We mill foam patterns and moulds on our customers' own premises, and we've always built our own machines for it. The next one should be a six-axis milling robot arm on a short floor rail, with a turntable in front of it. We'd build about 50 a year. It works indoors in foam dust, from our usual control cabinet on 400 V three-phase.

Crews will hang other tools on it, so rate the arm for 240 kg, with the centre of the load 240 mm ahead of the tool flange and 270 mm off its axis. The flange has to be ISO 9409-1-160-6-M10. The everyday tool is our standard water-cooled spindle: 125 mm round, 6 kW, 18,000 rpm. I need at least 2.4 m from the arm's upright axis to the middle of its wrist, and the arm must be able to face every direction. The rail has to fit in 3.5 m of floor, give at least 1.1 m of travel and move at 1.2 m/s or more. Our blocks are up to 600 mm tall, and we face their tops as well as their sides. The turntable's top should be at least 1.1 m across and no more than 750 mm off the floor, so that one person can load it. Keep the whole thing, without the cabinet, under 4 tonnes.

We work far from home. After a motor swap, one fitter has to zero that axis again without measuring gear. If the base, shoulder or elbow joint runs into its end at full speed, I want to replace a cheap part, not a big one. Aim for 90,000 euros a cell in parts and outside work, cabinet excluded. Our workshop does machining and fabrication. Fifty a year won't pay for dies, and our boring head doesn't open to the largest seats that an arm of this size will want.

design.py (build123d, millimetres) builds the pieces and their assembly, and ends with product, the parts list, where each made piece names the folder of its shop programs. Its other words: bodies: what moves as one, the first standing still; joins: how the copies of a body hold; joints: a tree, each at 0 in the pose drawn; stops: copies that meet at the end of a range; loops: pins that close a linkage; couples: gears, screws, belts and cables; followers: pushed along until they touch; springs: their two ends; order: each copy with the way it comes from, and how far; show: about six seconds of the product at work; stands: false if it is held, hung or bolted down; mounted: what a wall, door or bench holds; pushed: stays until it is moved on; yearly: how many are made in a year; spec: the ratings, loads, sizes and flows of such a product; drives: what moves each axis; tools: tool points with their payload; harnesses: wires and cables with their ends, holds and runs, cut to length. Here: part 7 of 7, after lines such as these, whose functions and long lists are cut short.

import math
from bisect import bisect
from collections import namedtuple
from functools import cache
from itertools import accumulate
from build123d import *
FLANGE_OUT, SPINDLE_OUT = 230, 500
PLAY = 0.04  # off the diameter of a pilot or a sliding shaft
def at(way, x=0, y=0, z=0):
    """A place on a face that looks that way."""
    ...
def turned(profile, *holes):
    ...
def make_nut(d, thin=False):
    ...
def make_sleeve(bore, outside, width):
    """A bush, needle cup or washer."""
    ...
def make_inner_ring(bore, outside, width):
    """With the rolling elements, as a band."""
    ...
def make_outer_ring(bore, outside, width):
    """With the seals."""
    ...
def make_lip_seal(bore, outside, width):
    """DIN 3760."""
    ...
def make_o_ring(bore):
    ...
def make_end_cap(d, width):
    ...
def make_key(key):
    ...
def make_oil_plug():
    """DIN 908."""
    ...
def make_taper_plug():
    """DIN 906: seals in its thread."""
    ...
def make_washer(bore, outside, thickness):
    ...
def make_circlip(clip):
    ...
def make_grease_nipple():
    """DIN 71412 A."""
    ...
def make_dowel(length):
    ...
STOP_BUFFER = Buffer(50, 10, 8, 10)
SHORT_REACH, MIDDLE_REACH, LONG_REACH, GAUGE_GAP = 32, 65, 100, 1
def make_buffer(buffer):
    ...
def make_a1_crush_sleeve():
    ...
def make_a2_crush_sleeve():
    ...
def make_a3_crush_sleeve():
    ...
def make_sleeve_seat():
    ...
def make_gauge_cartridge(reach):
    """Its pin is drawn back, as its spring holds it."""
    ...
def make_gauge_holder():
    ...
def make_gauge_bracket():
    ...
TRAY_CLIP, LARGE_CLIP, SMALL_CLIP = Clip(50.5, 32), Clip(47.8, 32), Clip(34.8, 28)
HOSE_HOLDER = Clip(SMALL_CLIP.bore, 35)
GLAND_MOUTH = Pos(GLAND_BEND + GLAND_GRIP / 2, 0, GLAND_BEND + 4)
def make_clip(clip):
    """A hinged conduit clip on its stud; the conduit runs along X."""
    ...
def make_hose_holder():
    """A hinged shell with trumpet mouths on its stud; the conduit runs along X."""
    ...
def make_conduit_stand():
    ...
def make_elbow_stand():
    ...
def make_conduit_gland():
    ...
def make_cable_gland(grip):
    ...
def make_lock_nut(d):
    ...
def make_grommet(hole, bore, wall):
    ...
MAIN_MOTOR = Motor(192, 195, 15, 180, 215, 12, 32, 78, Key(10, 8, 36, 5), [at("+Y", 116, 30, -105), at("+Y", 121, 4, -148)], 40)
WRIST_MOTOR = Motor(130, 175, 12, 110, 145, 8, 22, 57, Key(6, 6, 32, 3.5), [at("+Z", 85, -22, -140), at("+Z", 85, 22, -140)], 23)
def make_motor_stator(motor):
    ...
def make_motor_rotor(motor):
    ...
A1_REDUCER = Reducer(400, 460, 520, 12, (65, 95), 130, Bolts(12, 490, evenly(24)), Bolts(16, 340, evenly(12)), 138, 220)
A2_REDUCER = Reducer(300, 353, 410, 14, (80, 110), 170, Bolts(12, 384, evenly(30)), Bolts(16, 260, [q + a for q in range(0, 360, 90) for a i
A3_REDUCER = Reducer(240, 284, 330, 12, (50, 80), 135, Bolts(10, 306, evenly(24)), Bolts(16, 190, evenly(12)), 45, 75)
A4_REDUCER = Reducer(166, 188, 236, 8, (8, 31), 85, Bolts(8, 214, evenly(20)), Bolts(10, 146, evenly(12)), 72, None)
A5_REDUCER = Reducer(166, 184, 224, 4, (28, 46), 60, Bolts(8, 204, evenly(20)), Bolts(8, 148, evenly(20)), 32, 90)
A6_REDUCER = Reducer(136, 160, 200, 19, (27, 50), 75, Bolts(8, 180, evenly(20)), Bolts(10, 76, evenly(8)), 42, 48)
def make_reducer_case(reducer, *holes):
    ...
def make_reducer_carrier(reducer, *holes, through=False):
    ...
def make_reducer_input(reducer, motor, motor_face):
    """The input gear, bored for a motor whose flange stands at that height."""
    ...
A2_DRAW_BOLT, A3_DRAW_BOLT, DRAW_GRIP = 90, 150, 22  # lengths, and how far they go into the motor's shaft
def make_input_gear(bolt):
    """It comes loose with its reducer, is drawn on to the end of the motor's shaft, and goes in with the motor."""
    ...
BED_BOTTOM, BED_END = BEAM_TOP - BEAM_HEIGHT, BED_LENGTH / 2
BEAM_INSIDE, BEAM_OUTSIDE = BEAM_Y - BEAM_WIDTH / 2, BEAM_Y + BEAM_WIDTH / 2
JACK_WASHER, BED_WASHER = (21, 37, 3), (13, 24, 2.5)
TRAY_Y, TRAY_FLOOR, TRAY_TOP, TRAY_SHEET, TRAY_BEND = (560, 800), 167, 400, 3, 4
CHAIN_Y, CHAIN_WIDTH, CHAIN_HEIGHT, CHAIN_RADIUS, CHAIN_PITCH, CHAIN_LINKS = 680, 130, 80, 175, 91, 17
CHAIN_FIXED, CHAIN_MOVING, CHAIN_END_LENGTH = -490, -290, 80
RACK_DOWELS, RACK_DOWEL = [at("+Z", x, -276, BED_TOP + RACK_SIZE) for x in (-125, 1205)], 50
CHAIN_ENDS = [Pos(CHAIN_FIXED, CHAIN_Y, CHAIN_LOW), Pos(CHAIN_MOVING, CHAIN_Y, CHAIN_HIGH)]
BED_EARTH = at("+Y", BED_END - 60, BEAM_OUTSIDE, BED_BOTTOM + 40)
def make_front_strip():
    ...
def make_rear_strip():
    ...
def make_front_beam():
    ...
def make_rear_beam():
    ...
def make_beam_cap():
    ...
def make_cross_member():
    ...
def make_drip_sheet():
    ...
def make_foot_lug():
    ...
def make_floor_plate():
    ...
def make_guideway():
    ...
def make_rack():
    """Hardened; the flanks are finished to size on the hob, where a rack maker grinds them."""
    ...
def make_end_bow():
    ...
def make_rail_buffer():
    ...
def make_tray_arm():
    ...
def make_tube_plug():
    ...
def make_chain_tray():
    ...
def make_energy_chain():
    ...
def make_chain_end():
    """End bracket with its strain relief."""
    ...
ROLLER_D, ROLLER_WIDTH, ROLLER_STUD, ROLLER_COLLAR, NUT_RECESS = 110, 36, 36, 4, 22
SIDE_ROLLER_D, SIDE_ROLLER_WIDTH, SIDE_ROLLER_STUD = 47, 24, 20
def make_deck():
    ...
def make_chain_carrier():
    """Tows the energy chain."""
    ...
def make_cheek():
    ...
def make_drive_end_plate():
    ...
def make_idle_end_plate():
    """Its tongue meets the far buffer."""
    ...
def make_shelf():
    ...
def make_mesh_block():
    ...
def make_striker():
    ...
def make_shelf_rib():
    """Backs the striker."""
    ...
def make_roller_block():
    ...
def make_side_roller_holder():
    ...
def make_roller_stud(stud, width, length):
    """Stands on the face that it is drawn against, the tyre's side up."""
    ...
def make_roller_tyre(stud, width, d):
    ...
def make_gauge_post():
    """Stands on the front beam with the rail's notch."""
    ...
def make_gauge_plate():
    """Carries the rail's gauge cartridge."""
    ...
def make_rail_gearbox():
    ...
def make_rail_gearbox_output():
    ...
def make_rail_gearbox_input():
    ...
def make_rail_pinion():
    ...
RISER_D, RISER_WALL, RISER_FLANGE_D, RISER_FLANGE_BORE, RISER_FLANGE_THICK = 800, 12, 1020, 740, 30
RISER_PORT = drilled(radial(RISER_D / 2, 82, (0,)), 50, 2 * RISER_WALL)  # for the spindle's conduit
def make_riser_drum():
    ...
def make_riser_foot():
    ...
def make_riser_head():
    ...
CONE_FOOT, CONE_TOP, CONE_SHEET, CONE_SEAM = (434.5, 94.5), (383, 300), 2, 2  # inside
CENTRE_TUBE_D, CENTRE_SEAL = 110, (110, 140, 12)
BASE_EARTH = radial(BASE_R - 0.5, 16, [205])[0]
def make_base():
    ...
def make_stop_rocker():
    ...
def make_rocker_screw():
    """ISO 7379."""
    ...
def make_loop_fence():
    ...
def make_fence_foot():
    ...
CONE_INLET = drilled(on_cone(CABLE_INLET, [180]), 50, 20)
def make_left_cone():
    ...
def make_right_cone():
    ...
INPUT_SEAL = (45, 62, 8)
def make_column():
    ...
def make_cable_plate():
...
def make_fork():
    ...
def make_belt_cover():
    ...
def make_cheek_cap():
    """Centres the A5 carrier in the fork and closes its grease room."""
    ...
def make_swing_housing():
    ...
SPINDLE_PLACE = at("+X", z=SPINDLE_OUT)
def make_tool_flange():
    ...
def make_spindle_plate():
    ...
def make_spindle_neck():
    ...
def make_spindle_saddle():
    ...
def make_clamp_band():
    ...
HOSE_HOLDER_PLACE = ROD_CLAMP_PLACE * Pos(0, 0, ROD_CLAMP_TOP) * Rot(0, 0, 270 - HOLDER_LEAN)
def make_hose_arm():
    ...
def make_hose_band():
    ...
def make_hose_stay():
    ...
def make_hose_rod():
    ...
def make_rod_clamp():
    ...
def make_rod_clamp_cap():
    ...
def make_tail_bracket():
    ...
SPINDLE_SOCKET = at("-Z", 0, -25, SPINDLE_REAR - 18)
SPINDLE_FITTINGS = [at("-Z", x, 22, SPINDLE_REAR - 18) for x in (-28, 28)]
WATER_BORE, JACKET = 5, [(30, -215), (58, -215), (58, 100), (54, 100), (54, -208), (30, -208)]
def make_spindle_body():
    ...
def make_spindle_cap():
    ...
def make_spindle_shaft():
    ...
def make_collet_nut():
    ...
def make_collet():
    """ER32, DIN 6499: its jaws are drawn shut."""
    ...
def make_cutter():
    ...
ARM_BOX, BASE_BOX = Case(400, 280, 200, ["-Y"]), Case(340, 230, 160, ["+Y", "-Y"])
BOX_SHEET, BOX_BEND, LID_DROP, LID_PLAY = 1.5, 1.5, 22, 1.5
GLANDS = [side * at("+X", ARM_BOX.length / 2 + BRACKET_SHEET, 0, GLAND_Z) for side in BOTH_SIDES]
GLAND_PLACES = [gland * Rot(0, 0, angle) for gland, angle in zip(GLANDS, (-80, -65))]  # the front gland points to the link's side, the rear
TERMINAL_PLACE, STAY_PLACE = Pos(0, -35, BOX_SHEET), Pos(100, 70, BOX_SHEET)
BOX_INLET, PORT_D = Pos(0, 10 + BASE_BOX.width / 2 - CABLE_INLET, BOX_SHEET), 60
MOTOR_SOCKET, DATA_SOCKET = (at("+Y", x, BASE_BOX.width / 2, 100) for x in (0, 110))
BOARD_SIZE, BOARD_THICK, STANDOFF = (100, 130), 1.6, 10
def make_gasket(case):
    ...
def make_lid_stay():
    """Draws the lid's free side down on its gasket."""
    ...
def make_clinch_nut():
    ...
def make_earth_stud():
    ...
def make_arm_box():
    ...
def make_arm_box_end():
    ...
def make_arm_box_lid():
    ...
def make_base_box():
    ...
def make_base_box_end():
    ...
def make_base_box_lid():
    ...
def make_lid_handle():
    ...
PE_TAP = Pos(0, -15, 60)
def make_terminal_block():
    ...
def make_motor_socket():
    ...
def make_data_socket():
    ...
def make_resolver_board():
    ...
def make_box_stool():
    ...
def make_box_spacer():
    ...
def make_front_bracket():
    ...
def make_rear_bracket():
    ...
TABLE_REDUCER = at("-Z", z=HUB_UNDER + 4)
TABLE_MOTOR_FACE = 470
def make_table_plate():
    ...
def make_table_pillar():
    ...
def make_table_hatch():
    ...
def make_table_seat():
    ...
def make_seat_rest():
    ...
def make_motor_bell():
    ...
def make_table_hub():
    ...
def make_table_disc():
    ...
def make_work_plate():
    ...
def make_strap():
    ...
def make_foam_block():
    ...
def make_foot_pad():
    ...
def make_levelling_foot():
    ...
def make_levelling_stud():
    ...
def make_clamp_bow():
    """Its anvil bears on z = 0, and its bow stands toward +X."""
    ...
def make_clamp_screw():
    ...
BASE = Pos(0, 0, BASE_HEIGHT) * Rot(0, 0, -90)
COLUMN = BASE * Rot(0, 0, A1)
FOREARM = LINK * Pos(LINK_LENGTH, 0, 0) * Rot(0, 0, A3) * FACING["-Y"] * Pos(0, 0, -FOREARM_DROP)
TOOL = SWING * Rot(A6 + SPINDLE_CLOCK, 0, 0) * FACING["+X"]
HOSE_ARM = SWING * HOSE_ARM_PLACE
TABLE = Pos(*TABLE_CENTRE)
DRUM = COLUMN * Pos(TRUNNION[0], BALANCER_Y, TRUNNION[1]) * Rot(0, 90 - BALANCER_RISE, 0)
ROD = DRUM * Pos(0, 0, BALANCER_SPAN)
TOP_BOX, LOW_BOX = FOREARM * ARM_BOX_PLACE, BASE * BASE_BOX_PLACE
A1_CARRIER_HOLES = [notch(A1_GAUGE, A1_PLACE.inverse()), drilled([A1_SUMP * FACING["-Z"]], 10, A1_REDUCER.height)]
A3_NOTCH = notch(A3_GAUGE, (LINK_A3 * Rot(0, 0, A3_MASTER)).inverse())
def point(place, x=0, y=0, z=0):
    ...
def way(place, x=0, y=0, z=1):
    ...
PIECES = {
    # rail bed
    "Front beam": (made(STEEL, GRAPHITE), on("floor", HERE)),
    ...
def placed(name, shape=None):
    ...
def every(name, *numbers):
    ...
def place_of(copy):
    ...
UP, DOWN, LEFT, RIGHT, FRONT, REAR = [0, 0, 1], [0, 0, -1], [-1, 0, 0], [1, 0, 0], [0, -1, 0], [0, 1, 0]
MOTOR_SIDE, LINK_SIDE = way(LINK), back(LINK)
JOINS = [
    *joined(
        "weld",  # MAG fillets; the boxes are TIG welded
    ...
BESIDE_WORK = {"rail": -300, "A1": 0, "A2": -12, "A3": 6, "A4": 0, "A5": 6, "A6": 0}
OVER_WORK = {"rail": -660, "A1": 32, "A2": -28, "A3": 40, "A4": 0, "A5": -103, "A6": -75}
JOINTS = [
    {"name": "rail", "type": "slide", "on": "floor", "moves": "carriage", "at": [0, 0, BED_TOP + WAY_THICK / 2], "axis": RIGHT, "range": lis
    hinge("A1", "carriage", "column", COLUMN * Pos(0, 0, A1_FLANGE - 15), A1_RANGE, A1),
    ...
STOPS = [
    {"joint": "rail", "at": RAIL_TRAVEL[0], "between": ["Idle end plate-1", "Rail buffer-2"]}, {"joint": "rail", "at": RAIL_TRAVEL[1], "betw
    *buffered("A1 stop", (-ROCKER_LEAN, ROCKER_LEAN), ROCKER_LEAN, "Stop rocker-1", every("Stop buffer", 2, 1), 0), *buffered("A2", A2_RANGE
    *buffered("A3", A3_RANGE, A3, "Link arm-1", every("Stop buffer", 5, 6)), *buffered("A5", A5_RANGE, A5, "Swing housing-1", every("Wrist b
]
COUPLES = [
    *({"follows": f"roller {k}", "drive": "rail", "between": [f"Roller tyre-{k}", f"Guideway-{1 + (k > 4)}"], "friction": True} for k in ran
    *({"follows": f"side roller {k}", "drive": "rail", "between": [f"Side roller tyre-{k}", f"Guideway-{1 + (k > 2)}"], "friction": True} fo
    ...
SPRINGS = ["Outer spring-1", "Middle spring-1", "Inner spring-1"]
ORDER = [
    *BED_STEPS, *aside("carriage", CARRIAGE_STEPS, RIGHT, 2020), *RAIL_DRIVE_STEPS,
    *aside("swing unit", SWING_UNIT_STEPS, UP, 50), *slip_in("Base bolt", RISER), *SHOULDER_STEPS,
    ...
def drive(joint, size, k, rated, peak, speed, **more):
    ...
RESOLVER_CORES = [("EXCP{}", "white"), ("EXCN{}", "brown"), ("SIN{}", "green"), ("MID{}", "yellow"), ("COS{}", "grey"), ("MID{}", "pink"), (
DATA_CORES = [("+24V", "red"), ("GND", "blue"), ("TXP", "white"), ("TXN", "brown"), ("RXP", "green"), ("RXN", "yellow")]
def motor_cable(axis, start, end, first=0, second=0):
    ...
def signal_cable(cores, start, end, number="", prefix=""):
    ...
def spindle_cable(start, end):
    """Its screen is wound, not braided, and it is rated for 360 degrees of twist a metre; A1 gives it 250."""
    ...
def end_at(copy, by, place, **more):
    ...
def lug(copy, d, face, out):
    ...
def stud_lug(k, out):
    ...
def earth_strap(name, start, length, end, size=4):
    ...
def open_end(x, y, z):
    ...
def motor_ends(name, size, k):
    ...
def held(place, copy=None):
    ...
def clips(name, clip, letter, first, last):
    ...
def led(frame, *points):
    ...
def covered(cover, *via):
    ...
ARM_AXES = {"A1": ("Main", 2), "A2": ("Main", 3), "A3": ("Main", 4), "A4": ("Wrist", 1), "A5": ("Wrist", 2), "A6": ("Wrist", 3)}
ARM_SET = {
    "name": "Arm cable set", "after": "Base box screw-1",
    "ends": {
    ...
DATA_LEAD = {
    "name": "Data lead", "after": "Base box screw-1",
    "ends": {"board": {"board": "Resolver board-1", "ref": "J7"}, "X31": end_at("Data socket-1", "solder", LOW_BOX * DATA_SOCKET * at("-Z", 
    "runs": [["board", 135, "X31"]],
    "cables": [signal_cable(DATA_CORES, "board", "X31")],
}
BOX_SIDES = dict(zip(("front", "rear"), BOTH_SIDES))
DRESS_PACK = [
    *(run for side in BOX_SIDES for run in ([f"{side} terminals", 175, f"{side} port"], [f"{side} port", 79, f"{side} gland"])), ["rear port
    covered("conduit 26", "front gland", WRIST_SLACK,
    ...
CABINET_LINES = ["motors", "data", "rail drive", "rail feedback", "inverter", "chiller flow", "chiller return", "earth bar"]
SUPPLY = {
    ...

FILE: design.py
    "ends": {
        **{name: open_end(BED_END + 60, CHAIN_Y - 75 + 22 * k, TRAY_FLOOR + 18) for k, name in enumerate(CABINET_LINES)}, **motor_ends("rail", "Main", 1),
        **{f"{side} terminals": end_at("Terminal block-1", "ferrule", TOP_BOX * TERMINAL_PLACE * turn_to * at("+X", 25, 0, 36), row=MOTOR_SIDE, pitch=10) for side, turn_to in BOX_SIDES.items()},
        "spindle": end_at("Spindle cap-1", "M23 4", TOOL * SPINDLE_PLACE * SPINDLE_SOCKET, exit=way(TOOL, 0, -1, 0)),
        **{name: end_at("Spindle cap-1", "fitting", TOOL * SPINDLE_PLACE * spot) for name, spot in zip(("water in", "water out"), SPINDLE_FITTINGS)},
        "X30": end_at("Motor socket-1", "heavy-duty 36", LOW_BOX * MOTOR_SOCKET * Pos(0, 0, 28), row=RIGHT, amps=40), "X31": end_at("Data socket-1", "M23 6", LOW_BOX * DATA_SOCKET * Pos(0, 0, 24)),
        "base": lug("Earth bolt-2", 8, BASE * BASE_EARTH, way(BASE * BASE_EARTH, 0, 1, 0)),
    },
    "holds": {
        **clips("Small clip", SMALL_CLIP, "s", 1, 13), **clips("Tray clip", TRAY_CLIP, "t", 1, 3), "fixed": held(CHAIN_ENDS[0], "Chain end-1"), "towed": held(CHAIN_ENDS[1], "Chain end-2"),
        **{f"{side} gland": held(TOP_BOX * place * GLAND_MOUTH, gland) for side, place, gland in zip(BOX_SIDES, GLAND_PLACES, every("Conduit gland"))},
        **{f"{side} port": held(TOP_BOX * place * at("-X", z=-20)) for side, place in zip(BOX_SIDES, GLANDS)},
        "holder": held(HOSE_ARM * HOSE_HOLDER_PLACE * Pos(0, 0, HOSE_HOLDER.height), "Hose holder-1"),
    },
    "runs": [
        *([name, 378, "t3"] for name in CABINET_LINES), covered("ties", "t3", 531, "t2", 531, "t1", 535, "fixed"),
        {"via": ["fixed", CHAIN_LINKS * CHAIN_PITCH + 2 * CHAIN_END_LENGTH, "towed"], "chain": True},
        ["towed", 535, "X30"], ["towed", 620, "X31"], ["towed", 640, [-200, 640, 720], [-290, 480, 930], "base"], ["towed", 1240, [200, 600, 560], [450, 300, 570], "rail power"], ["towed", 1255, [200, 570, 590], [440, 250, 610], "rail resolver"],
        covered("conduit 26", "towed", 565, [-40, 590, 590], [0, 420, 602], "s1", 1190, [0, 100, 620], [0, 0, 760], [0, 0, 1300], "s2", 990, *led(COLUMN, (-60, -30, 660), (-220, 0, 710), (-400, 20, 560), (-410, 110, 385)), "s3",
                329, "s4", 329, "s5", 307, "s6", 293, "s7", 253, "s8", 920, *led(COLUMN, (300, -410, 690), (560, -400, 810)), "s9", 145, "s10", 297, "s11",
                885, *led(FOREARM, (70, -430, 40), (130, -350, 190), (150, -170, 240)), "s12",
                1075, *led(FOREARM, (200, 130, 225), (175, 260, 160), (100, 350, 110), (-10, 370, 120), (-110, 300, 200), (-160, 170, 320)), "rear gland"),
        *DRESS_PACK,
    ],
    "wires": [["PE", "earth bar.1", "base.1", "16 mm2 green-yellow flex"]],
    "cables": [
        *(motor_cable(axis, "motors", "X30", 6 * k, 6 * k) for k, axis in enumerate(ARM_AXES)),
        signal_cable(DATA_CORES, "data", "X31"), motor_cable("Rail", "rail drive", "rail power"), signal_cable(RESOLVER_CORES, "rail feedback", "rail resolver", prefix="Rail "),
        spindle_cable("inverter", "rear terminals"), spindle_cable("front terminals", "spindle"),
        *({"kind": "blue PU hose 8x5", "d": 8, "from": a, "to": b} for a, b in (("chiller flow", "water in"), ("chiller return", "water out"))),
    ],
}


def table_lead(name, end, side, floor_y, length, lead):
    """It is threaded through its gland, given its plug and plugged in just before the hatch shuts, not after."""
    inside = [(150, -10 * side, 450), (195, 25 * side, 380), (185, 50 * side, 240)]
    gland = "Resolver gland-1" if side > 0 else "Motor gland-1"
    return {
        "name": name, "after": "Hatch screw-1", "ends": {"cabinet": open_end(*point(TABLE, 1150, floor_y, 12)), end: motor_ends("table", "Wrist", 4)[end] | {"fitted_in_place": True}},
        "holds": {"hatch": held(place_of(gland) * at("+X", z=6), gland)}, "runs": [[end, 455, *led(TABLE, *inside), "hatch", length, "cabinet"]], "cables": [lead],
    }


HARNESSES = [
    ARM_SET, DATA_LEAD, SUPPLY,
    table_lead("Table motor lead", "table power", -1, 150, 982, motor_cable("Table", "cabinet", "table power")),
    table_lead("Table resolver lead", "table resolver", 1, 190, 947, signal_cable(RESOLVER_CORES, "cabinet", "table resolver", prefix="Table ")),
    earth_strap("Bed earth", open_end(BED_END + 60, BEAM_OUTSIDE + 8, BED_EARTH.position.Z), 115, lug("Earth bolt-1", 8, BED_EARTH, RIGHT), 16),
    earth_strap("Base box earth", end_at("Motor socket-1", "ferrule", LOW_BOX * MOTOR_SOCKET * at("-Z", -48, 0, -4)), 150, stud_lug(1, way(LOW_BOX, 1, 0, 0))),
    earth_strap("Base lid earth", stud_lug(2, way(LOW_BOX, 0, -1, 0)), 290, stud_lug(3, way(LOW_BOX, 0, 1, 0))),
    earth_strap("Arm box earth", end_at("Terminal block-1", "ferrule", TOP_BOX * TERMINAL_PLACE * PE_TAP), 150, stud_lug(4, way(TOP_BOX, -1, 0, 0)), 2.5),
    earth_strap("Arm lid earth", stud_lug(5, way(TOP_BOX, 1, 0, 0)), 450, stud_lug(6, way(TOP_BOX, 1, 0, 0)), 2.5),
]
# Hoses lead the water from the chiller through the spindle's jacket and back.
COOLING = [{"of": "water", "bar": 3, **{end: point(TOOL * SPINDLE_PLACE * spot, z=-2) for end, spot in zip(("in", "out"), SPINDLE_FITTINGS)}, "bore": WATER_BORE - 1}]

if __name__ == "__main__":
    assembly = Compound(children=[
        *placed("Front beam", make_front_beam()),  # Front beam
        *placed("Rear beam", make_rear_beam()),  # Rear beam
        *placed("Front strip", make_front_strip()),  # Front strip
        *placed("Rear strip", make_rear_strip()),  # Rear strip
        *placed("Beam cap", make_beam_cap()),  # Beam cap
        *placed("Gauge post", make_gauge_post()),  # Gauge post
        *placed("Cross member", make_cross_member()),  # Cross member
        *placed("Drip sheet", make_drip_sheet()),  # Drip sheet
        *placed("Foot lug", make_foot_lug()),  # Foot lug
        *placed("Floor plate", make_floor_plate()),  # Floor plate
        *placed("Jack nut", make_nut(20)),  # Jack nut
        *placed("Jack washer", make_washer(*JACK_WASHER)),  # Jack washer
        *placed("Jack lock nut", make_nut(20)),  # Jack lock nut
        *placed("Guideway", make_guideway()),  # Guideway
        *placed("Rack", make_rack()),  # Rack
        *placed("Rack dowel", make_dowel(RACK_DOWEL)),  # Rack dowel
        *placed("End bow", make_end_bow()),  # End bow
        *placed("Rail buffer", make_rail_buffer()),  # Rail buffer
        *placed("Tray arm", make_tray_arm()),  # Tray arm
        *placed("Tube plug", make_tube_plug()),  # Tube plug
        *placed("Chain tray", make_chain_tray()),  # Chain tray
        *placed("Chain nut", make_nut(6)),  # Chain nut
        *placed("Deck", make_deck()),  # Deck
        *placed("Cheek", make_cheek()),  # Cheek
        *placed("Drive end plate", make_drive_end_plate()),  # Drive end plate
        *placed("Idle end plate", make_idle_end_plate()),  # Idle end plate
        *placed("Shelf", make_shelf()),  # Shelf
        *placed("Mesh block", make_mesh_block()),  # Mesh block
        *placed("Striker", make_striker()),  # Striker
        *placed("Shelf rib", make_shelf_rib()),  # Shelf rib
        *placed("Chain carrier", make_chain_carrier()),  # Chain carrier
        *placed("Energy chain", make_energy_chain()),  # Energy chain
        *placed("Chain end", make_chain_end()),  # Chain end
        *placed("Roller block", make_roller_block()),  # Roller block
        *placed("Side roller holder", make_side_roller_holder()),  # Side roller holder
        *placed("Roller stud", make_roller_stud(ROLLER_STUD, ROLLER_WIDTH, 90)),  # Roller stud
        *placed("Roller tyre", make_roller_tyre(ROLLER_STUD, ROLLER_WIDTH, ROLLER_D)),  # Roller tyre
        *placed("Roller nut", make_nut(ROLLER_STUD)),  # Roller nut
        *placed("Side roller stud", make_roller_stud(SIDE_ROLLER_STUD, SIDE_ROLLER_WIDTH, 42)),  # Side roller stud
        *placed("Side roller tyre", make_roller_tyre(SIDE_ROLLER_STUD, SIDE_ROLLER_WIDTH, SIDE_ROLLER_D)),  # Side roller tyre
        *placed("Side roller nut", make_nut(SIDE_ROLLER_STUD, thin=True)),  # Side roller nut
        *placed("Gauge plate", make_gauge_plate()),  # Gauge plate
        *placed("Rail gearbox", make_rail_gearbox()),  # Rail gearbox
        *placed("Rail gearbox output", make_rail_gearbox_output()),  # Rail gearbox output
        *placed("Rail gearbox input", make_rail_gearbox_input()),  # Rail gearbox input
        *placed("Rail pinion", make_rail_pinion()),  # Rail pinion
        *placed("Riser foot", make_riser_foot()),  # Riser foot
        *placed("Riser drum", make_riser_drum()),  # Riser drum
        *placed("Riser head", make_riser_head()),  # Riser head
        *placed("Main motor stator", make_motor_stator(MAIN_MOTOR)),  # Main motor stator
        *placed("Main motor rotor", make_motor_rotor(MAIN_MOTOR)),  # Main motor rotor
        *placed("Wrist motor stator", make_motor_stator(WRIST_MOTOR)),  # Wrist motor stator
        *placed("Wrist motor rotor", make_motor_rotor(WRIST_MOTOR)),  # Wrist motor rotor
        *placed("Base", make_base()),  # Base
        *placed("Left cone", make_left_cone()),  # Left cone

        *placed("Right cone", make_right_cone()),  # Right cone
        *placed("Loop fence", make_loop_fence()),  # Loop fence
        *placed("Fence foot", make_fence_foot()),  # Fence foot
        *placed("Stop rocker", make_stop_rocker()),  # Stop rocker
        *placed("Rocker screw", make_rocker_screw()),  # Rocker screw
        *placed("Centre seal", make_lip_seal(*CENTRE_SEAL)),  # Centre seal
        *placed("A1 reducer carrier", make_reducer_carrier(A1_REDUCER, *A1_CARRIER_HOLES)),  # A1 reducer carrier
        *placed("A1 reducer case", make_reducer_case(A1_REDUCER)),  # A1 reducer case
        *placed("A1 reducer input", make_a1_input()),  # A1 reducer input
        *placed("A1 gear", make_a1_gear()),  # A1 gear
        *placed("A1 pinion", make_a1_pinion()),  # A1 pinion
        *placed("Pinion washer", make_washer(*PINION_WASHER)),  # Pinion washer
        *placed("Column", make_column()),  # Column
        *placed("Centre tube", make_centre_tube()),  # Centre tube
        *placed("Cable plate", make_cable_plate()),  # Cable plate
        *placed("Shoulder guard", make_shoulder_guard()),  # Shoulder guard
        *placed("Pocket plate", make_pocket_plate()),  # Pocket plate
        *placed("Fork pocket", make_fork_pocket()),  # Fork pocket
        *placed("Sleeve seat", make_sleeve_seat()),  # Sleeve seat
        *placed("A1 crush sleeve", make_a1_crush_sleeve()),  # A1 crush sleeve
        *placed("A2 crush sleeve", make_a2_crush_sleeve()),  # A2 crush sleeve
        *placed("A3 crush sleeve", make_a3_crush_sleeve()),  # A3 crush sleeve
        *placed("Stop buffer", make_buffer(STOP_BUFFER)),  # Stop buffer
        *placed("Base box", make_base_box()),  # Base box
        *placed("Base box end", make_base_box_end()),  # Base box end
        *placed("Base box lid", make_base_box_lid()),  # Base box lid
        *placed("Base box gasket", make_gasket(BASE_BOX)),  # Base box gasket
        *placed("A2 reducer carrier", make_reducer_carrier(A2_REDUCER)),  # A2 reducer carrier
        *placed("A2 reducer case", make_reducer_case(A2_REDUCER)),  # A2 reducer case
        *placed("A2 reducer input", make_input_gear(A2_DRAW_BOLT)),  # A2 reducer input
        *placed("Input seal", make_lip_seal(*INPUT_SEAL)),  # Input seal
        *placed("Link arm", make_link_arm()),  # Link arm
        *placed("Crank pin", make_crank_pin()),  # Crank pin
        *placed("Pin washer", make_pin_washer()),  # Pin washer
        *placed("Crank bearing inner ring", make_inner_ring(*CRANK_BEARING)),  # Crank bearing inner ring
        *placed("Crank bearing outer ring", make_outer_ring(*CRANK_BEARING)),  # Crank bearing outer ring
        *placed("Balancer drum", make_balancer_drum()),  # Balancer drum
        *placed("Balancer head", make_balancer_head()),  # Balancer head
        *placed("Rod guide", make_rod_guide()),  # Rod guide
        *placed("Balancer cap", make_balancer_cap()),  # Balancer cap
        *placed("Balancer yoke", make_balancer_yoke()),  # Balancer yoke
        *placed("Yoke bush", make_sleeve(*YOKE_BUSH)),  # Yoke bush
        *placed("Bronze bush", make_sleeve(*ROD_BUSH)),  # Bronze bush
        *placed("Rod wiper", make_lip_seal(*WIPER)),  # Rod wiper
        *placed("Grease nipple", make_grease_nipple()),  # Grease nipple
        *placed("Trunnion pin", make_trunnion_pin()),  # Trunnion pin
        *placed("Balancer rod", make_balancer_rod()),  # Balancer rod
        *placed("Balancer piston", make_balancer_piston()),  # Balancer piston
        *placed("Guide ring", make_guide_ring()),  # Guide ring
        *placed("Rod eye", make_rod_eye()),  # Rod eye
        *placed("Outer spring", make_outer_spring()),  # Outer spring
        *placed("Middle spring", make_middle_spring()),  # Middle spring
        *placed("Inner spring", make_inner_spring()),  # Inner spring
        *placed("A3 reducer carrier", make_reducer_carrier(A3_REDUCER)),  # A3 reducer carrier
        *placed("A3 reducer case", make_reducer_case(A3_REDUCER, A3_NOTCH)),  # A3 reducer case
        *placed("A3 reducer input", make_input_gear(A3_DRAW_BOLT)),  # A3 reducer input
        *placed("Forearm", make_forearm()),  # Forearm
        *placed("Side cap", make_end_cap(SIDE_CAP_D, 12)),  # Side cap
        *placed("Motor plate", make_motor_plate()),  # Motor plate
        *placed("Nut bar", make_nut_bar()),  # Nut bar
        *placed("Shaft bearing outer ring", make_outer_ring(*SHAFT_BEARING)),  # Shaft bearing outer ring
        *placed("Shaft bearing inner ring", make_inner_ring(*SHAFT_BEARING)),  # Shaft bearing inner ring
        *placed("Bearing retainer", make_bearing_retainer()),  # Bearing retainer
        *placed("Tube bearing outer ring", make_outer_ring(*TUBE_BEARING)),  # Tube bearing outer ring
        *placed("Tube bearing inner ring", make_inner_ring(*TUBE_BEARING)),  # Tube bearing inner ring
        *placed("A4 circlip", make_circlip(A4_CLIP)),  # A4 circlip
        *placed("A6 circlip", make_circlip(A6_CLIP)),  # A6 circlip
        *placed("Pulley circlip", make_circlip(PULLEY_CLIP)),  # Pulley circlip
        *placed("A4 tube", make_a4_tube()),  # A4 tube
        *placed("A4 rear stub", make_a4_rear_stub()),  # A4 rear stub
        *placed("A4 front stub", make_a4_front_stub()),  # A4 front stub
        *placed("A6 tube", make_a6_tube()),  # A6 tube
        *placed("A6 rear stub", make_a6_rear_stub()),  # A6 rear stub
        *placed("A6 front stub", make_a6_front_stub()),  # A6 front stub
        *placed("A5 tube", make_a5_tube()),  # A5 tube
        *placed("A5 coupling", make_a5_coupling()),  # A5 coupling
        *placed("A4 pulley", make_a4_pulley()),  # A4 pulley
        *placed("A6 pulley", make_a6_pulley()),  # A6 pulley
        *placed("Motor pulley", make_motor_pulley()),  # Motor pulley
        *placed("Motor belt", make_belt(A4_PULLEY, MOTOR_PULLEY, WRIST_MOTOR_PITCH)),  # Motor belt
        *placed("Tube key", make_key(TUBE_KEY)),  # Tube key
        *placed("Box stool", make_box_stool()),  # Box stool
        *placed("Box spacer", make_box_spacer()),  # Box spacer
        *placed("Front bracket", make_front_bracket()),  # Front bracket
        *placed("Rear bracket", make_rear_bracket()),  # Rear bracket
        *placed("Arm box", make_arm_box()),  # Arm box
        *placed("Arm box end", make_arm_box_end()),  # Arm box end
        *placed("Arm box lid", make_arm_box_lid()),  # Arm box lid
        *placed("Arm box gasket", make_gasket(ARM_BOX)),  # Arm box gasket
        *placed("Lid stay", make_lid_stay()),  # Lid stay
        *placed("Clinch nut", make_clinch_nut()),  # Clinch nut
        *placed("Wrist body", make_wrist_body()),  # Wrist body
        *placed("A4 reducer case", make_reducer_case(A4_REDUCER)),  # A4 reducer case
        *placed("A4 reducer carrier", make_reducer_carrier(A4_REDUCER, through=True)),  # A4 reducer carrier
        *placed("A4 reducer input", make_a4_input()),  # A4 reducer input
        *placed("Fork", make_fork()),  # Fork
        *placed("Wrist buffer", make_buffer(STOP_BUFFER)),  # Wrist buffer
        *placed("Belt cover", make_belt_cover()),  # Belt cover
        *placed("Cheek cap", make_cheek_cap()),  # Cheek cap
        *placed("Bearing cartridge", make_bearing_cartridge()),  # Bearing cartridge
        *placed("Quill bearing outer ring", make_outer_ring(*QUILL_BEARING)),  # Quill bearing outer ring
        *placed("Quill bearing inner ring", make_inner_ring(*QUILL_BEARING)),  # Quill bearing inner ring
        *placed("Quill", make_quill()),  # Quill
        *placed("Needle bearing", make_sleeve(NEEDLES[0] + PLAY, *NEEDLES[1:])),  # Needle bearing
        *placed("Quill key", make_key(QUILL_KEY)),  # Quill key
        *placed("Large mitre gear", make_mitre_gear(LARGE_MITRE)),  # Large mitre gear
        *placed("Small mitre gear", make_mitre_gear(SMALL_MITRE)),  # Small mitre gear
        *placed("Thrust washer", make_sleeve(*THRUST_WASHER)),  # Thrust washer
        *placed("Stub shaft", make_stub_shaft()),  # Stub shaft
        *placed("Cross shaft", make_cross_shaft()),  # Cross shaft
        *placed("Set collar", make_set_collar()),  # Set collar
        *placed("Shaft key", make_key(SHAFT_KEY)),  # Shaft key
        *placed("Quill pulley", make_quill_pulley()),  # Quill pulley
        *placed("Shaft pulley", make_shaft_pulley()),  # Shaft pulley
        *placed("Wrist belt", make_wrist_belt()),  # Wrist belt
        *placed("Idler hub", make_idler_hub()),  # Idler hub
        *placed("Idler roller", make_idler_roller()),  # Idler roller
        *placed("Swing bearing inner ring", make_inner_ring(*SWING_BEARING)),  # Swing bearing inner ring
        *placed("Swing bearing outer ring", make_outer_ring(*SWING_BEARING)),  # Swing bearing outer ring
        *placed("Swing seal", make_lip_seal(*SWING_SEAL)),  # Swing seal
        *placed("A5 reducer carrier", make_reducer_carrier(A5_REDUCER)),  # A5 reducer carrier
        *placed("A5 reducer case", make_reducer_case(A5_REDUCER)),  # A5 reducer case
        *placed("A5 reducer input", make_a5_input()),  # A5 reducer input
        *placed("Swing housing", make_swing_housing()),  # Swing housing
        *placed("A6 reducer case", make_reducer_case(A6_REDUCER)),  # A6 reducer case
        *placed("A6 reducer carrier", make_reducer_carrier(A6_REDUCER)),  # A6 reducer carrier
        *placed("A6 reducer input", make_a6_input()),  # A6 reducer input
        *placed("A1 case ring", make_o_ring(A1_REDUCER.body - 5)),  # A1 case ring
        *placed("A2 case ring", make_o_ring(A2_REDUCER.body - 5)),  # A2 case ring
        *placed("A3 case ring", make_o_ring(A3_REDUCER.body - 5)),  # A3 case ring
        *placed("A5 case ring", make_o_ring(A5_REDUCER.body - 5)),  # A5 case ring
        *placed("A6 case ring", make_o_ring(A6_REDUCER.body - 5)),  # A6 case ring
        *placed("A1 face ring", make_o_ring(A1_REDUCER.face_ring)),  # A1 face ring
        *placed("A2 face ring", make_o_ring(A2_REDUCER.face_ring)),  # A2 face ring
        *placed("A3 face ring", make_o_ring(A3_REDUCER.face_ring)),  # A3 face ring
        *placed("A5 face ring", make_o_ring(A5_REDUCER.face_ring)),  # A5 face ring
        *placed("A6 face ring", make_o_ring(A6_REDUCER.face_ring)),  # A6 face ring
        *placed("Cheek ring", make_o_ring(CHEEK_BORE - 5)),  # Cheek ring
        *placed("Cartridge ring", make_o_ring(CARTRIDGE_D - 5)),  # Cartridge ring
        *placed("Oil plug", make_oil_plug()),  # Oil plug
        *placed("Taper plug", make_taper_plug()),  # Taper plug
        *placed("Long gauge", make_gauge_cartridge(LONG_REACH)),  # Long gauge
        *placed("Middle gauge", make_gauge_cartridge(MIDDLE_REACH)),  # Middle gauge
        *placed("Short gauge", make_gauge_cartridge(SHORT_REACH)),  # Short gauge
        *placed("Gauge holder", make_gauge_holder()),  # Gauge holder
        *placed("Gauge bracket", make_gauge_bracket()),  # Gauge bracket
        *placed("Tool flange", make_tool_flange()),  # Tool flange
        *placed("Flange dowel", make_dowel(24)),  # Flange dowel
        *placed("Hose stay", make_hose_stay()),  # Hose stay
        *placed("Hose arm", make_hose_arm()),  # Hose arm
        *placed("Hose band", make_hose_band()),  # Hose band
        *placed("Hose rod", make_hose_rod()),  # Hose rod
        *placed("Rod clamp", make_rod_clamp()),  # Rod clamp
        *placed("Rod clamp cap", make_rod_clamp_cap()),  # Rod clamp cap
        *placed("Hose holder", make_hose_holder()),  # Hose holder
        *placed("Tail bracket", make_tail_bracket()),  # Tail bracket
        *placed("Spindle plate", make_spindle_plate()),  # Spindle plate
        *placed("Spindle neck", make_spindle_neck()),  # Spindle neck
        *placed("Spindle saddle", make_spindle_saddle()),  # Spindle saddle
        *placed("Clamp band", make_clamp_band()),  # Clamp band
        *placed("Spindle body", make_spindle_body()),  # Spindle body
        *placed("Spindle cap", make_spindle_cap()),  # Spindle cap
        *placed("Spindle shaft", make_spindle_shaft()),  # Spindle shaft
        *placed("Collet", make_collet()),  # Collet
        *placed("Collet nut", make_collet_nut()),  # Collet nut
        *placed("Cutter", make_cutter()),  # Cutter
        *placed("Foot pad", make_foot_pad()),  # Foot pad
        *placed("Levelling foot", make_levelling_foot()),  # Levelling foot
        *placed("Levelling stud", make_levelling_stud()),  # Levelling stud
        *placed("Levelling nut", make_nut(20, thin=True)),  # Levelling nut
        *placed("Table plate", make_table_plate()),  # Table plate
        *placed("Table pillar", make_table_pillar()),  # Table pillar
        *placed("Table hatch", make_table_hatch()),  # Table hatch
        *placed("Seat rest", make_seat_rest()),  # Seat rest
        *placed("Table seat", make_table_seat()),  # Table seat
        *placed("Motor bell", make_motor_bell()),  # Motor bell
        *placed("Table reducer case", make_reducer_case(A3_REDUCER)),  # Table reducer case
        *placed("Table reducer carrier", make_reducer_carrier(A3_REDUCER)),  # Table reducer carrier
        *placed("Table reducer input", make_reducer_input(A3_REDUCER, WRIST_MOTOR, TABLE_REDUCER.position.Z - TABLE_MOTOR_FACE)),  # Table reducer input
        *placed("Table hub", make_table_hub()),  # Table hub
        *placed("Table disc", make_table_disc()),  # Table disc
        *placed("Work plate", make_work_plate()),  # Work plate
        *placed("Strap", make_strap()),  # Strap
        *placed("Strap stud"),  # Strap stud
        *placed("Strap washer", make_sleeve(*M8_WASHER)),  # Strap washer
        *placed("Strap nut", make_nut(8)),  # Strap nut
        *placed("Clamp bow", make_clamp_bow()),  # Clamp bow
        *placed("Clamp screw", make_clamp_screw()),  # Clamp screw
        *placed("Foam block", make_foam_block()),  # Foam block
        *placed("Conduit stand", make_conduit_stand()),  # Conduit stand
        *placed("Elbow stand", make_elbow_stand()),  # Elbow stand
        *placed("Tray clip", make_clip(TRAY_CLIP)),  # Tray clip
        *placed("Large clip", make_clip(LARGE_CLIP)),  # Large clip
        *placed("Small clip", make_clip(SMALL_CLIP)),  # Small clip
        *placed("Jam nut", make_nut(8, thin=True)),  # Jam nut
        *placed("Conduit gland", make_conduit_gland()),  # Conduit gland
        *placed("Gland nut", make_lock_nut(40)),  # Gland nut
        *placed("Lid handle", make_lid_handle()),  # Lid handle
        *placed("Terminal block", make_terminal_block()),  # Terminal block
        *placed("Box grommet", make_grommet(PORT_D, 50, BOX_SHEET)),  # Box grommet
        *placed("Motor socket", make_motor_socket()),  # Motor socket
        *placed("Data socket", make_data_socket()),  # Data socket
        *placed("Data socket nut", make_lock_nut(20)),  # Data socket nut
        *placed("Standoff", turned([(1.5, 0), (2.1, 0), (2.1, STANDOFF), (1.5, STANDOFF)])),  # Standoff
        *placed("Resolver board", make_resolver_board()),  # Resolver board
        *placed("Riser grommet", make_grommet(RISER_PORT.d, 42, RISER_WALL + 1.2)),  # Riser grommet
        *placed("Cone grommet", make_grommet(CONE_INLET.d, 46, CONE_SHEET + 1.2)),  # Cone grommet
        *placed("Motor gland", make_cable_gland(8.8)),  # Motor gland
        *placed("Resolver gland", make_cable_gland(6.8)),  # Resolver gland
        *placed("Hatch nut", make_lock_nut(16)),  # Hatch nut
        *placed("Earth stud", make_earth_stud()),  # Earth stud
        *placed("Earth nut", make_nut(5)),  # Earth nut
        *placed("Jack stud"),  # Jack stud
        *placed("Guideway washer", make_washer(*BED_WASHER)),  # Guideway washer
        *placed("Guideway bolt"),  # Guideway bolt
        *placed("Rack screw"),  # Rack screw
        *placed("Bow washer", make_washer(*BED_WASHER)),  # Bow washer
        *placed("Bow bolt"),  # Bow bolt
        *placed("Tray screw"),  # Tray screw
        *placed("Chain screw"),  # Chain screw
        *placed("Drip sheet screw"),  # Drip sheet screw
        *placed("Block screw"),  # Block screw
        *placed("Holder screw"),  # Holder screw
        *placed("Gauge plate screw"),  # Gauge plate screw
        *placed("Gearbox bolt"),  # Gearbox bolt
        *placed("Mesh screw"),  # Mesh screw
        *placed("Pinion bolt"),  # Pinion bolt
        *placed("Main motor screw"),  # Main motor screw
        *placed("Wrist motor screw"),  # Wrist motor screw
        *placed("Riser bolt"),  # Riser bolt
        *placed("Base bolt"),  # Base bolt
        *placed("Cone screw"),  # Cone screw
        *placed("Fence screw"),  # Fence screw
        *placed("Base box screw"),  # Base box screw
        *placed("Lid screw"),  # Lid screw
        *placed("Stay screw"),  # Stay screw
        *placed("A1 carrier screw"),  # A1 carrier screw
        *placed("A1 case screw"),  # A1 case screw
        *placed("A1 gear screw"),  # A1 gear screw
        *placed("A1 pinion bolt"),  # A1 pinion bolt
        *placed("Centre tube screw"),  # Centre tube screw
        *placed("Cable plate screw"),  # Cable plate screw
        *placed("Guard screw"),  # Guard screw
        *placed("Sleeve screw"),  # Sleeve screw
        *placed("Pocket screw"),  # Pocket screw
        *placed("A2 carrier screw"),  # A2 carrier screw
        *placed("A2 case screw"),  # A2 case screw
        *placed("A2 draw bolt"),  # A2 draw bolt
        *placed("Crank screw"),  # Crank screw
        *placed("Pad screw"),  # Pad screw
        *placed("Crank pin bolt"),  # Crank pin bolt
        *placed("Trunnion screw"),  # Trunnion screw
        *placed("Tie rod"),  # Tie rod
        *placed("Tie nut", make_nut(16)),  # Tie nut
        *placed("Piston bolt"),  # Piston bolt
        *placed("Eye stud"),  # Eye stud
        *placed("A3 washer", make_washer(*A3_WASHER)),  # A3 washer
        *placed("A3 carrier screw"),  # A3 carrier screw
        *placed("A3 case screw"),  # A3 case screw
        *placed("A3 draw bolt"),  # A3 draw bolt
        *placed("Motor plate screw"),  # Motor plate screw
        *placed("Retainer screw"),  # Retainer screw
        *placed("Stool screw"),  # Stool screw
        *placed("Bracket screw"),  # Bracket screw
        *placed("Arm box screw"),  # Arm box screw
        *placed("Wrist body screw"),  # Wrist body screw
        *placed("A4 case screw"),  # A4 case screw
        *placed("A4 carrier screw"),  # A4 carrier screw
        *placed("Cartridge screw"),  # Cartridge screw
        *placed("Idler screw"),  # Idler screw
        *placed("Long set screw"),  # Long set screw
        *placed("Short set screw"),  # Short set screw
        *placed("Belt cover screw"),  # Belt cover screw
        *placed("Cheek cap screw"),  # Cheek cap screw
        *placed("A5 washer", make_washer(*M8_WASHER)),  # A5 washer
        *placed("A5 carrier screw"),  # A5 carrier screw
        *placed("A5 case screw"),  # A5 case screw
        *placed("Short case screw"),  # Short case screw
        *placed("A6 case screw"),  # A6 case screw
        *placed("Gauge holder screw"),  # Gauge holder screw
        *placed("Gauge bracket screw"),  # Gauge bracket screw
        *placed("Flange screw"),  # Flange screw
        *placed("Hose stay screw"),  # Hose stay screw
        *placed("Hose arm screw"),  # Hose arm screw
        *placed("Hose rod stud"),  # Hose rod stud
        *placed("Rod clamp screw"),  # Rod clamp screw
        *placed("Tail screw"),  # Tail screw
        *placed("Spindle plate screw"),  # Spindle plate screw
        *placed("Neck screw"),  # Neck screw
        *placed("Saddle screw"),  # Saddle screw
        *placed("Band screw"),  # Band screw
        *placed("Hatch screw"),  # Hatch screw
        *placed("Table case screw"),  # Table case screw
        *placed("Bell screw"),  # Bell screw
        *placed("Hub screw"),  # Hub screw
        *placed("Disc screw"),  # Disc screw
        *placed("Stand screw"),  # Stand screw
        *placed("Fitting screw"),  # Fitting screw
        *placed("Socket screw"),  # Socket screw
        *placed("Earth bolt"),  # Earth bolt
        *placed("Board screw"),  # Board screw
    ])

product = {
    "name": "Six-axis milling robot on a floor rail, with turntable",
    "yearly": 50,
    "pieces": {name: what if "bought" in what else {"folder": name.lower().replace(" ", "_"), **what} for name, (what, _) in PIECES.items()},
    "bodies": {mover: [f"{name}-{k}" for name, (_, copies) in PIECES.items() for k, (owner, _) in enumerate(copies, 1) if owner == mover] for mover in ("floor", *(joint["moves"] for joint in JOINTS))},
    "joins": JOINS,
    "joints": JOINTS,
    "stops": STOPS,
    "followers": [{"joint": "A1 stop", "between": ["Stop rocker-1", "Column-1"], "pushed": True}],
    "loops": [{"between": ["balancer rod", "link"], "at": point(ROD), "axis": MOTOR_SIDE}],
    "springs": [{"copy": copy, "from": ["balancer", point(DRUM, z=SPRING_SEAT)], "to": ["balancer rod", point(ROD, z=PISTON_FACE)]} for copy in SPRINGS],
    "couples": COUPLES,
    # Rated torques are the lower of the reducer's rating and the motor's standstill torque x ratio x 0.8 to 0.85.
    # At full reach and load the balancer takes 5.4 of the 11.1 kN m off A2; at most 6.8 are left, with the link at -136. A6 turns with A4 as well as A5
    "drives": [
        drive("rail", "Main", 1, 6800, 14000, 1390), drive("A1", "Main", 2, 5500, 12000, 86), drive("A2", "Main", 3, 7000, 17000, 78), drive("A3", "Main", 4, 5500, 12000, 84),
        drive("A4", "Wrist", 1, 1700, 3400, 100), drive("A5", "Wrist", 2, 1550, 3100, 110, **{"with": "A4"}),
        drive("A6", "Wrist", 3, 900, 1800, 184, **{"with": "A5"}),
        drive("table", "Wrist", 4, 1550, 3200, 60),
        {"joint": "spindle", "by": ["Spindle body-1", "Spindle shaft-1"], "rated": 3.2, "peak": 4.5, "speed": 108000},
    ],
    "tools": [{"on": "Tool flange-1", "at": point(TOOL, 270, 0, FLANGE_OUT + 240), "payload_kg": 240}],  # at the rated load centre
    "harnesses": HARNESSES,
    "order": ORDER,
    "show": [
        {"move": {**BESIDE_WORK, "spindle": 1080}, "seconds": 1},
        {"move": {**OVER_WORK, "table": 45, "spindle": 2520}, "seconds": 1.5},
        {"move": {"A1": 32.7, "A2": -13.9, "A3": 42.4, "A5": -118.4, "spindle": 3240}, "seconds": 0.7},
        {"move": {"rail": -500, "A1": 39.9, "A2": -13, "A3": 39.6, "A4": 25, "A6": -93, "table": 180, "spindle": 5400}, "seconds": 2.3},
        {"move": {**OVER_WORK, "spindle": 6120}, "seconds": 0.6},
        {"move": {**BESIDE_WORK, "spindle": 7560}, "seconds": 1.5},
        {"move": {**dict.fromkeys(BESIDE_WORK, 0), "spindle": 8640}, "seconds": 1},
    ],
    "stands": False,
    "mounted": every("Floor plate") + every("Foot pad"),  # only the rail is anchored; the table stands on its pads by its weight
    "spec": {"grams": 3387000, "volts": 400, "mates": [["Tool flange-1", "PCD 160"]], "flows": COOLING},
}
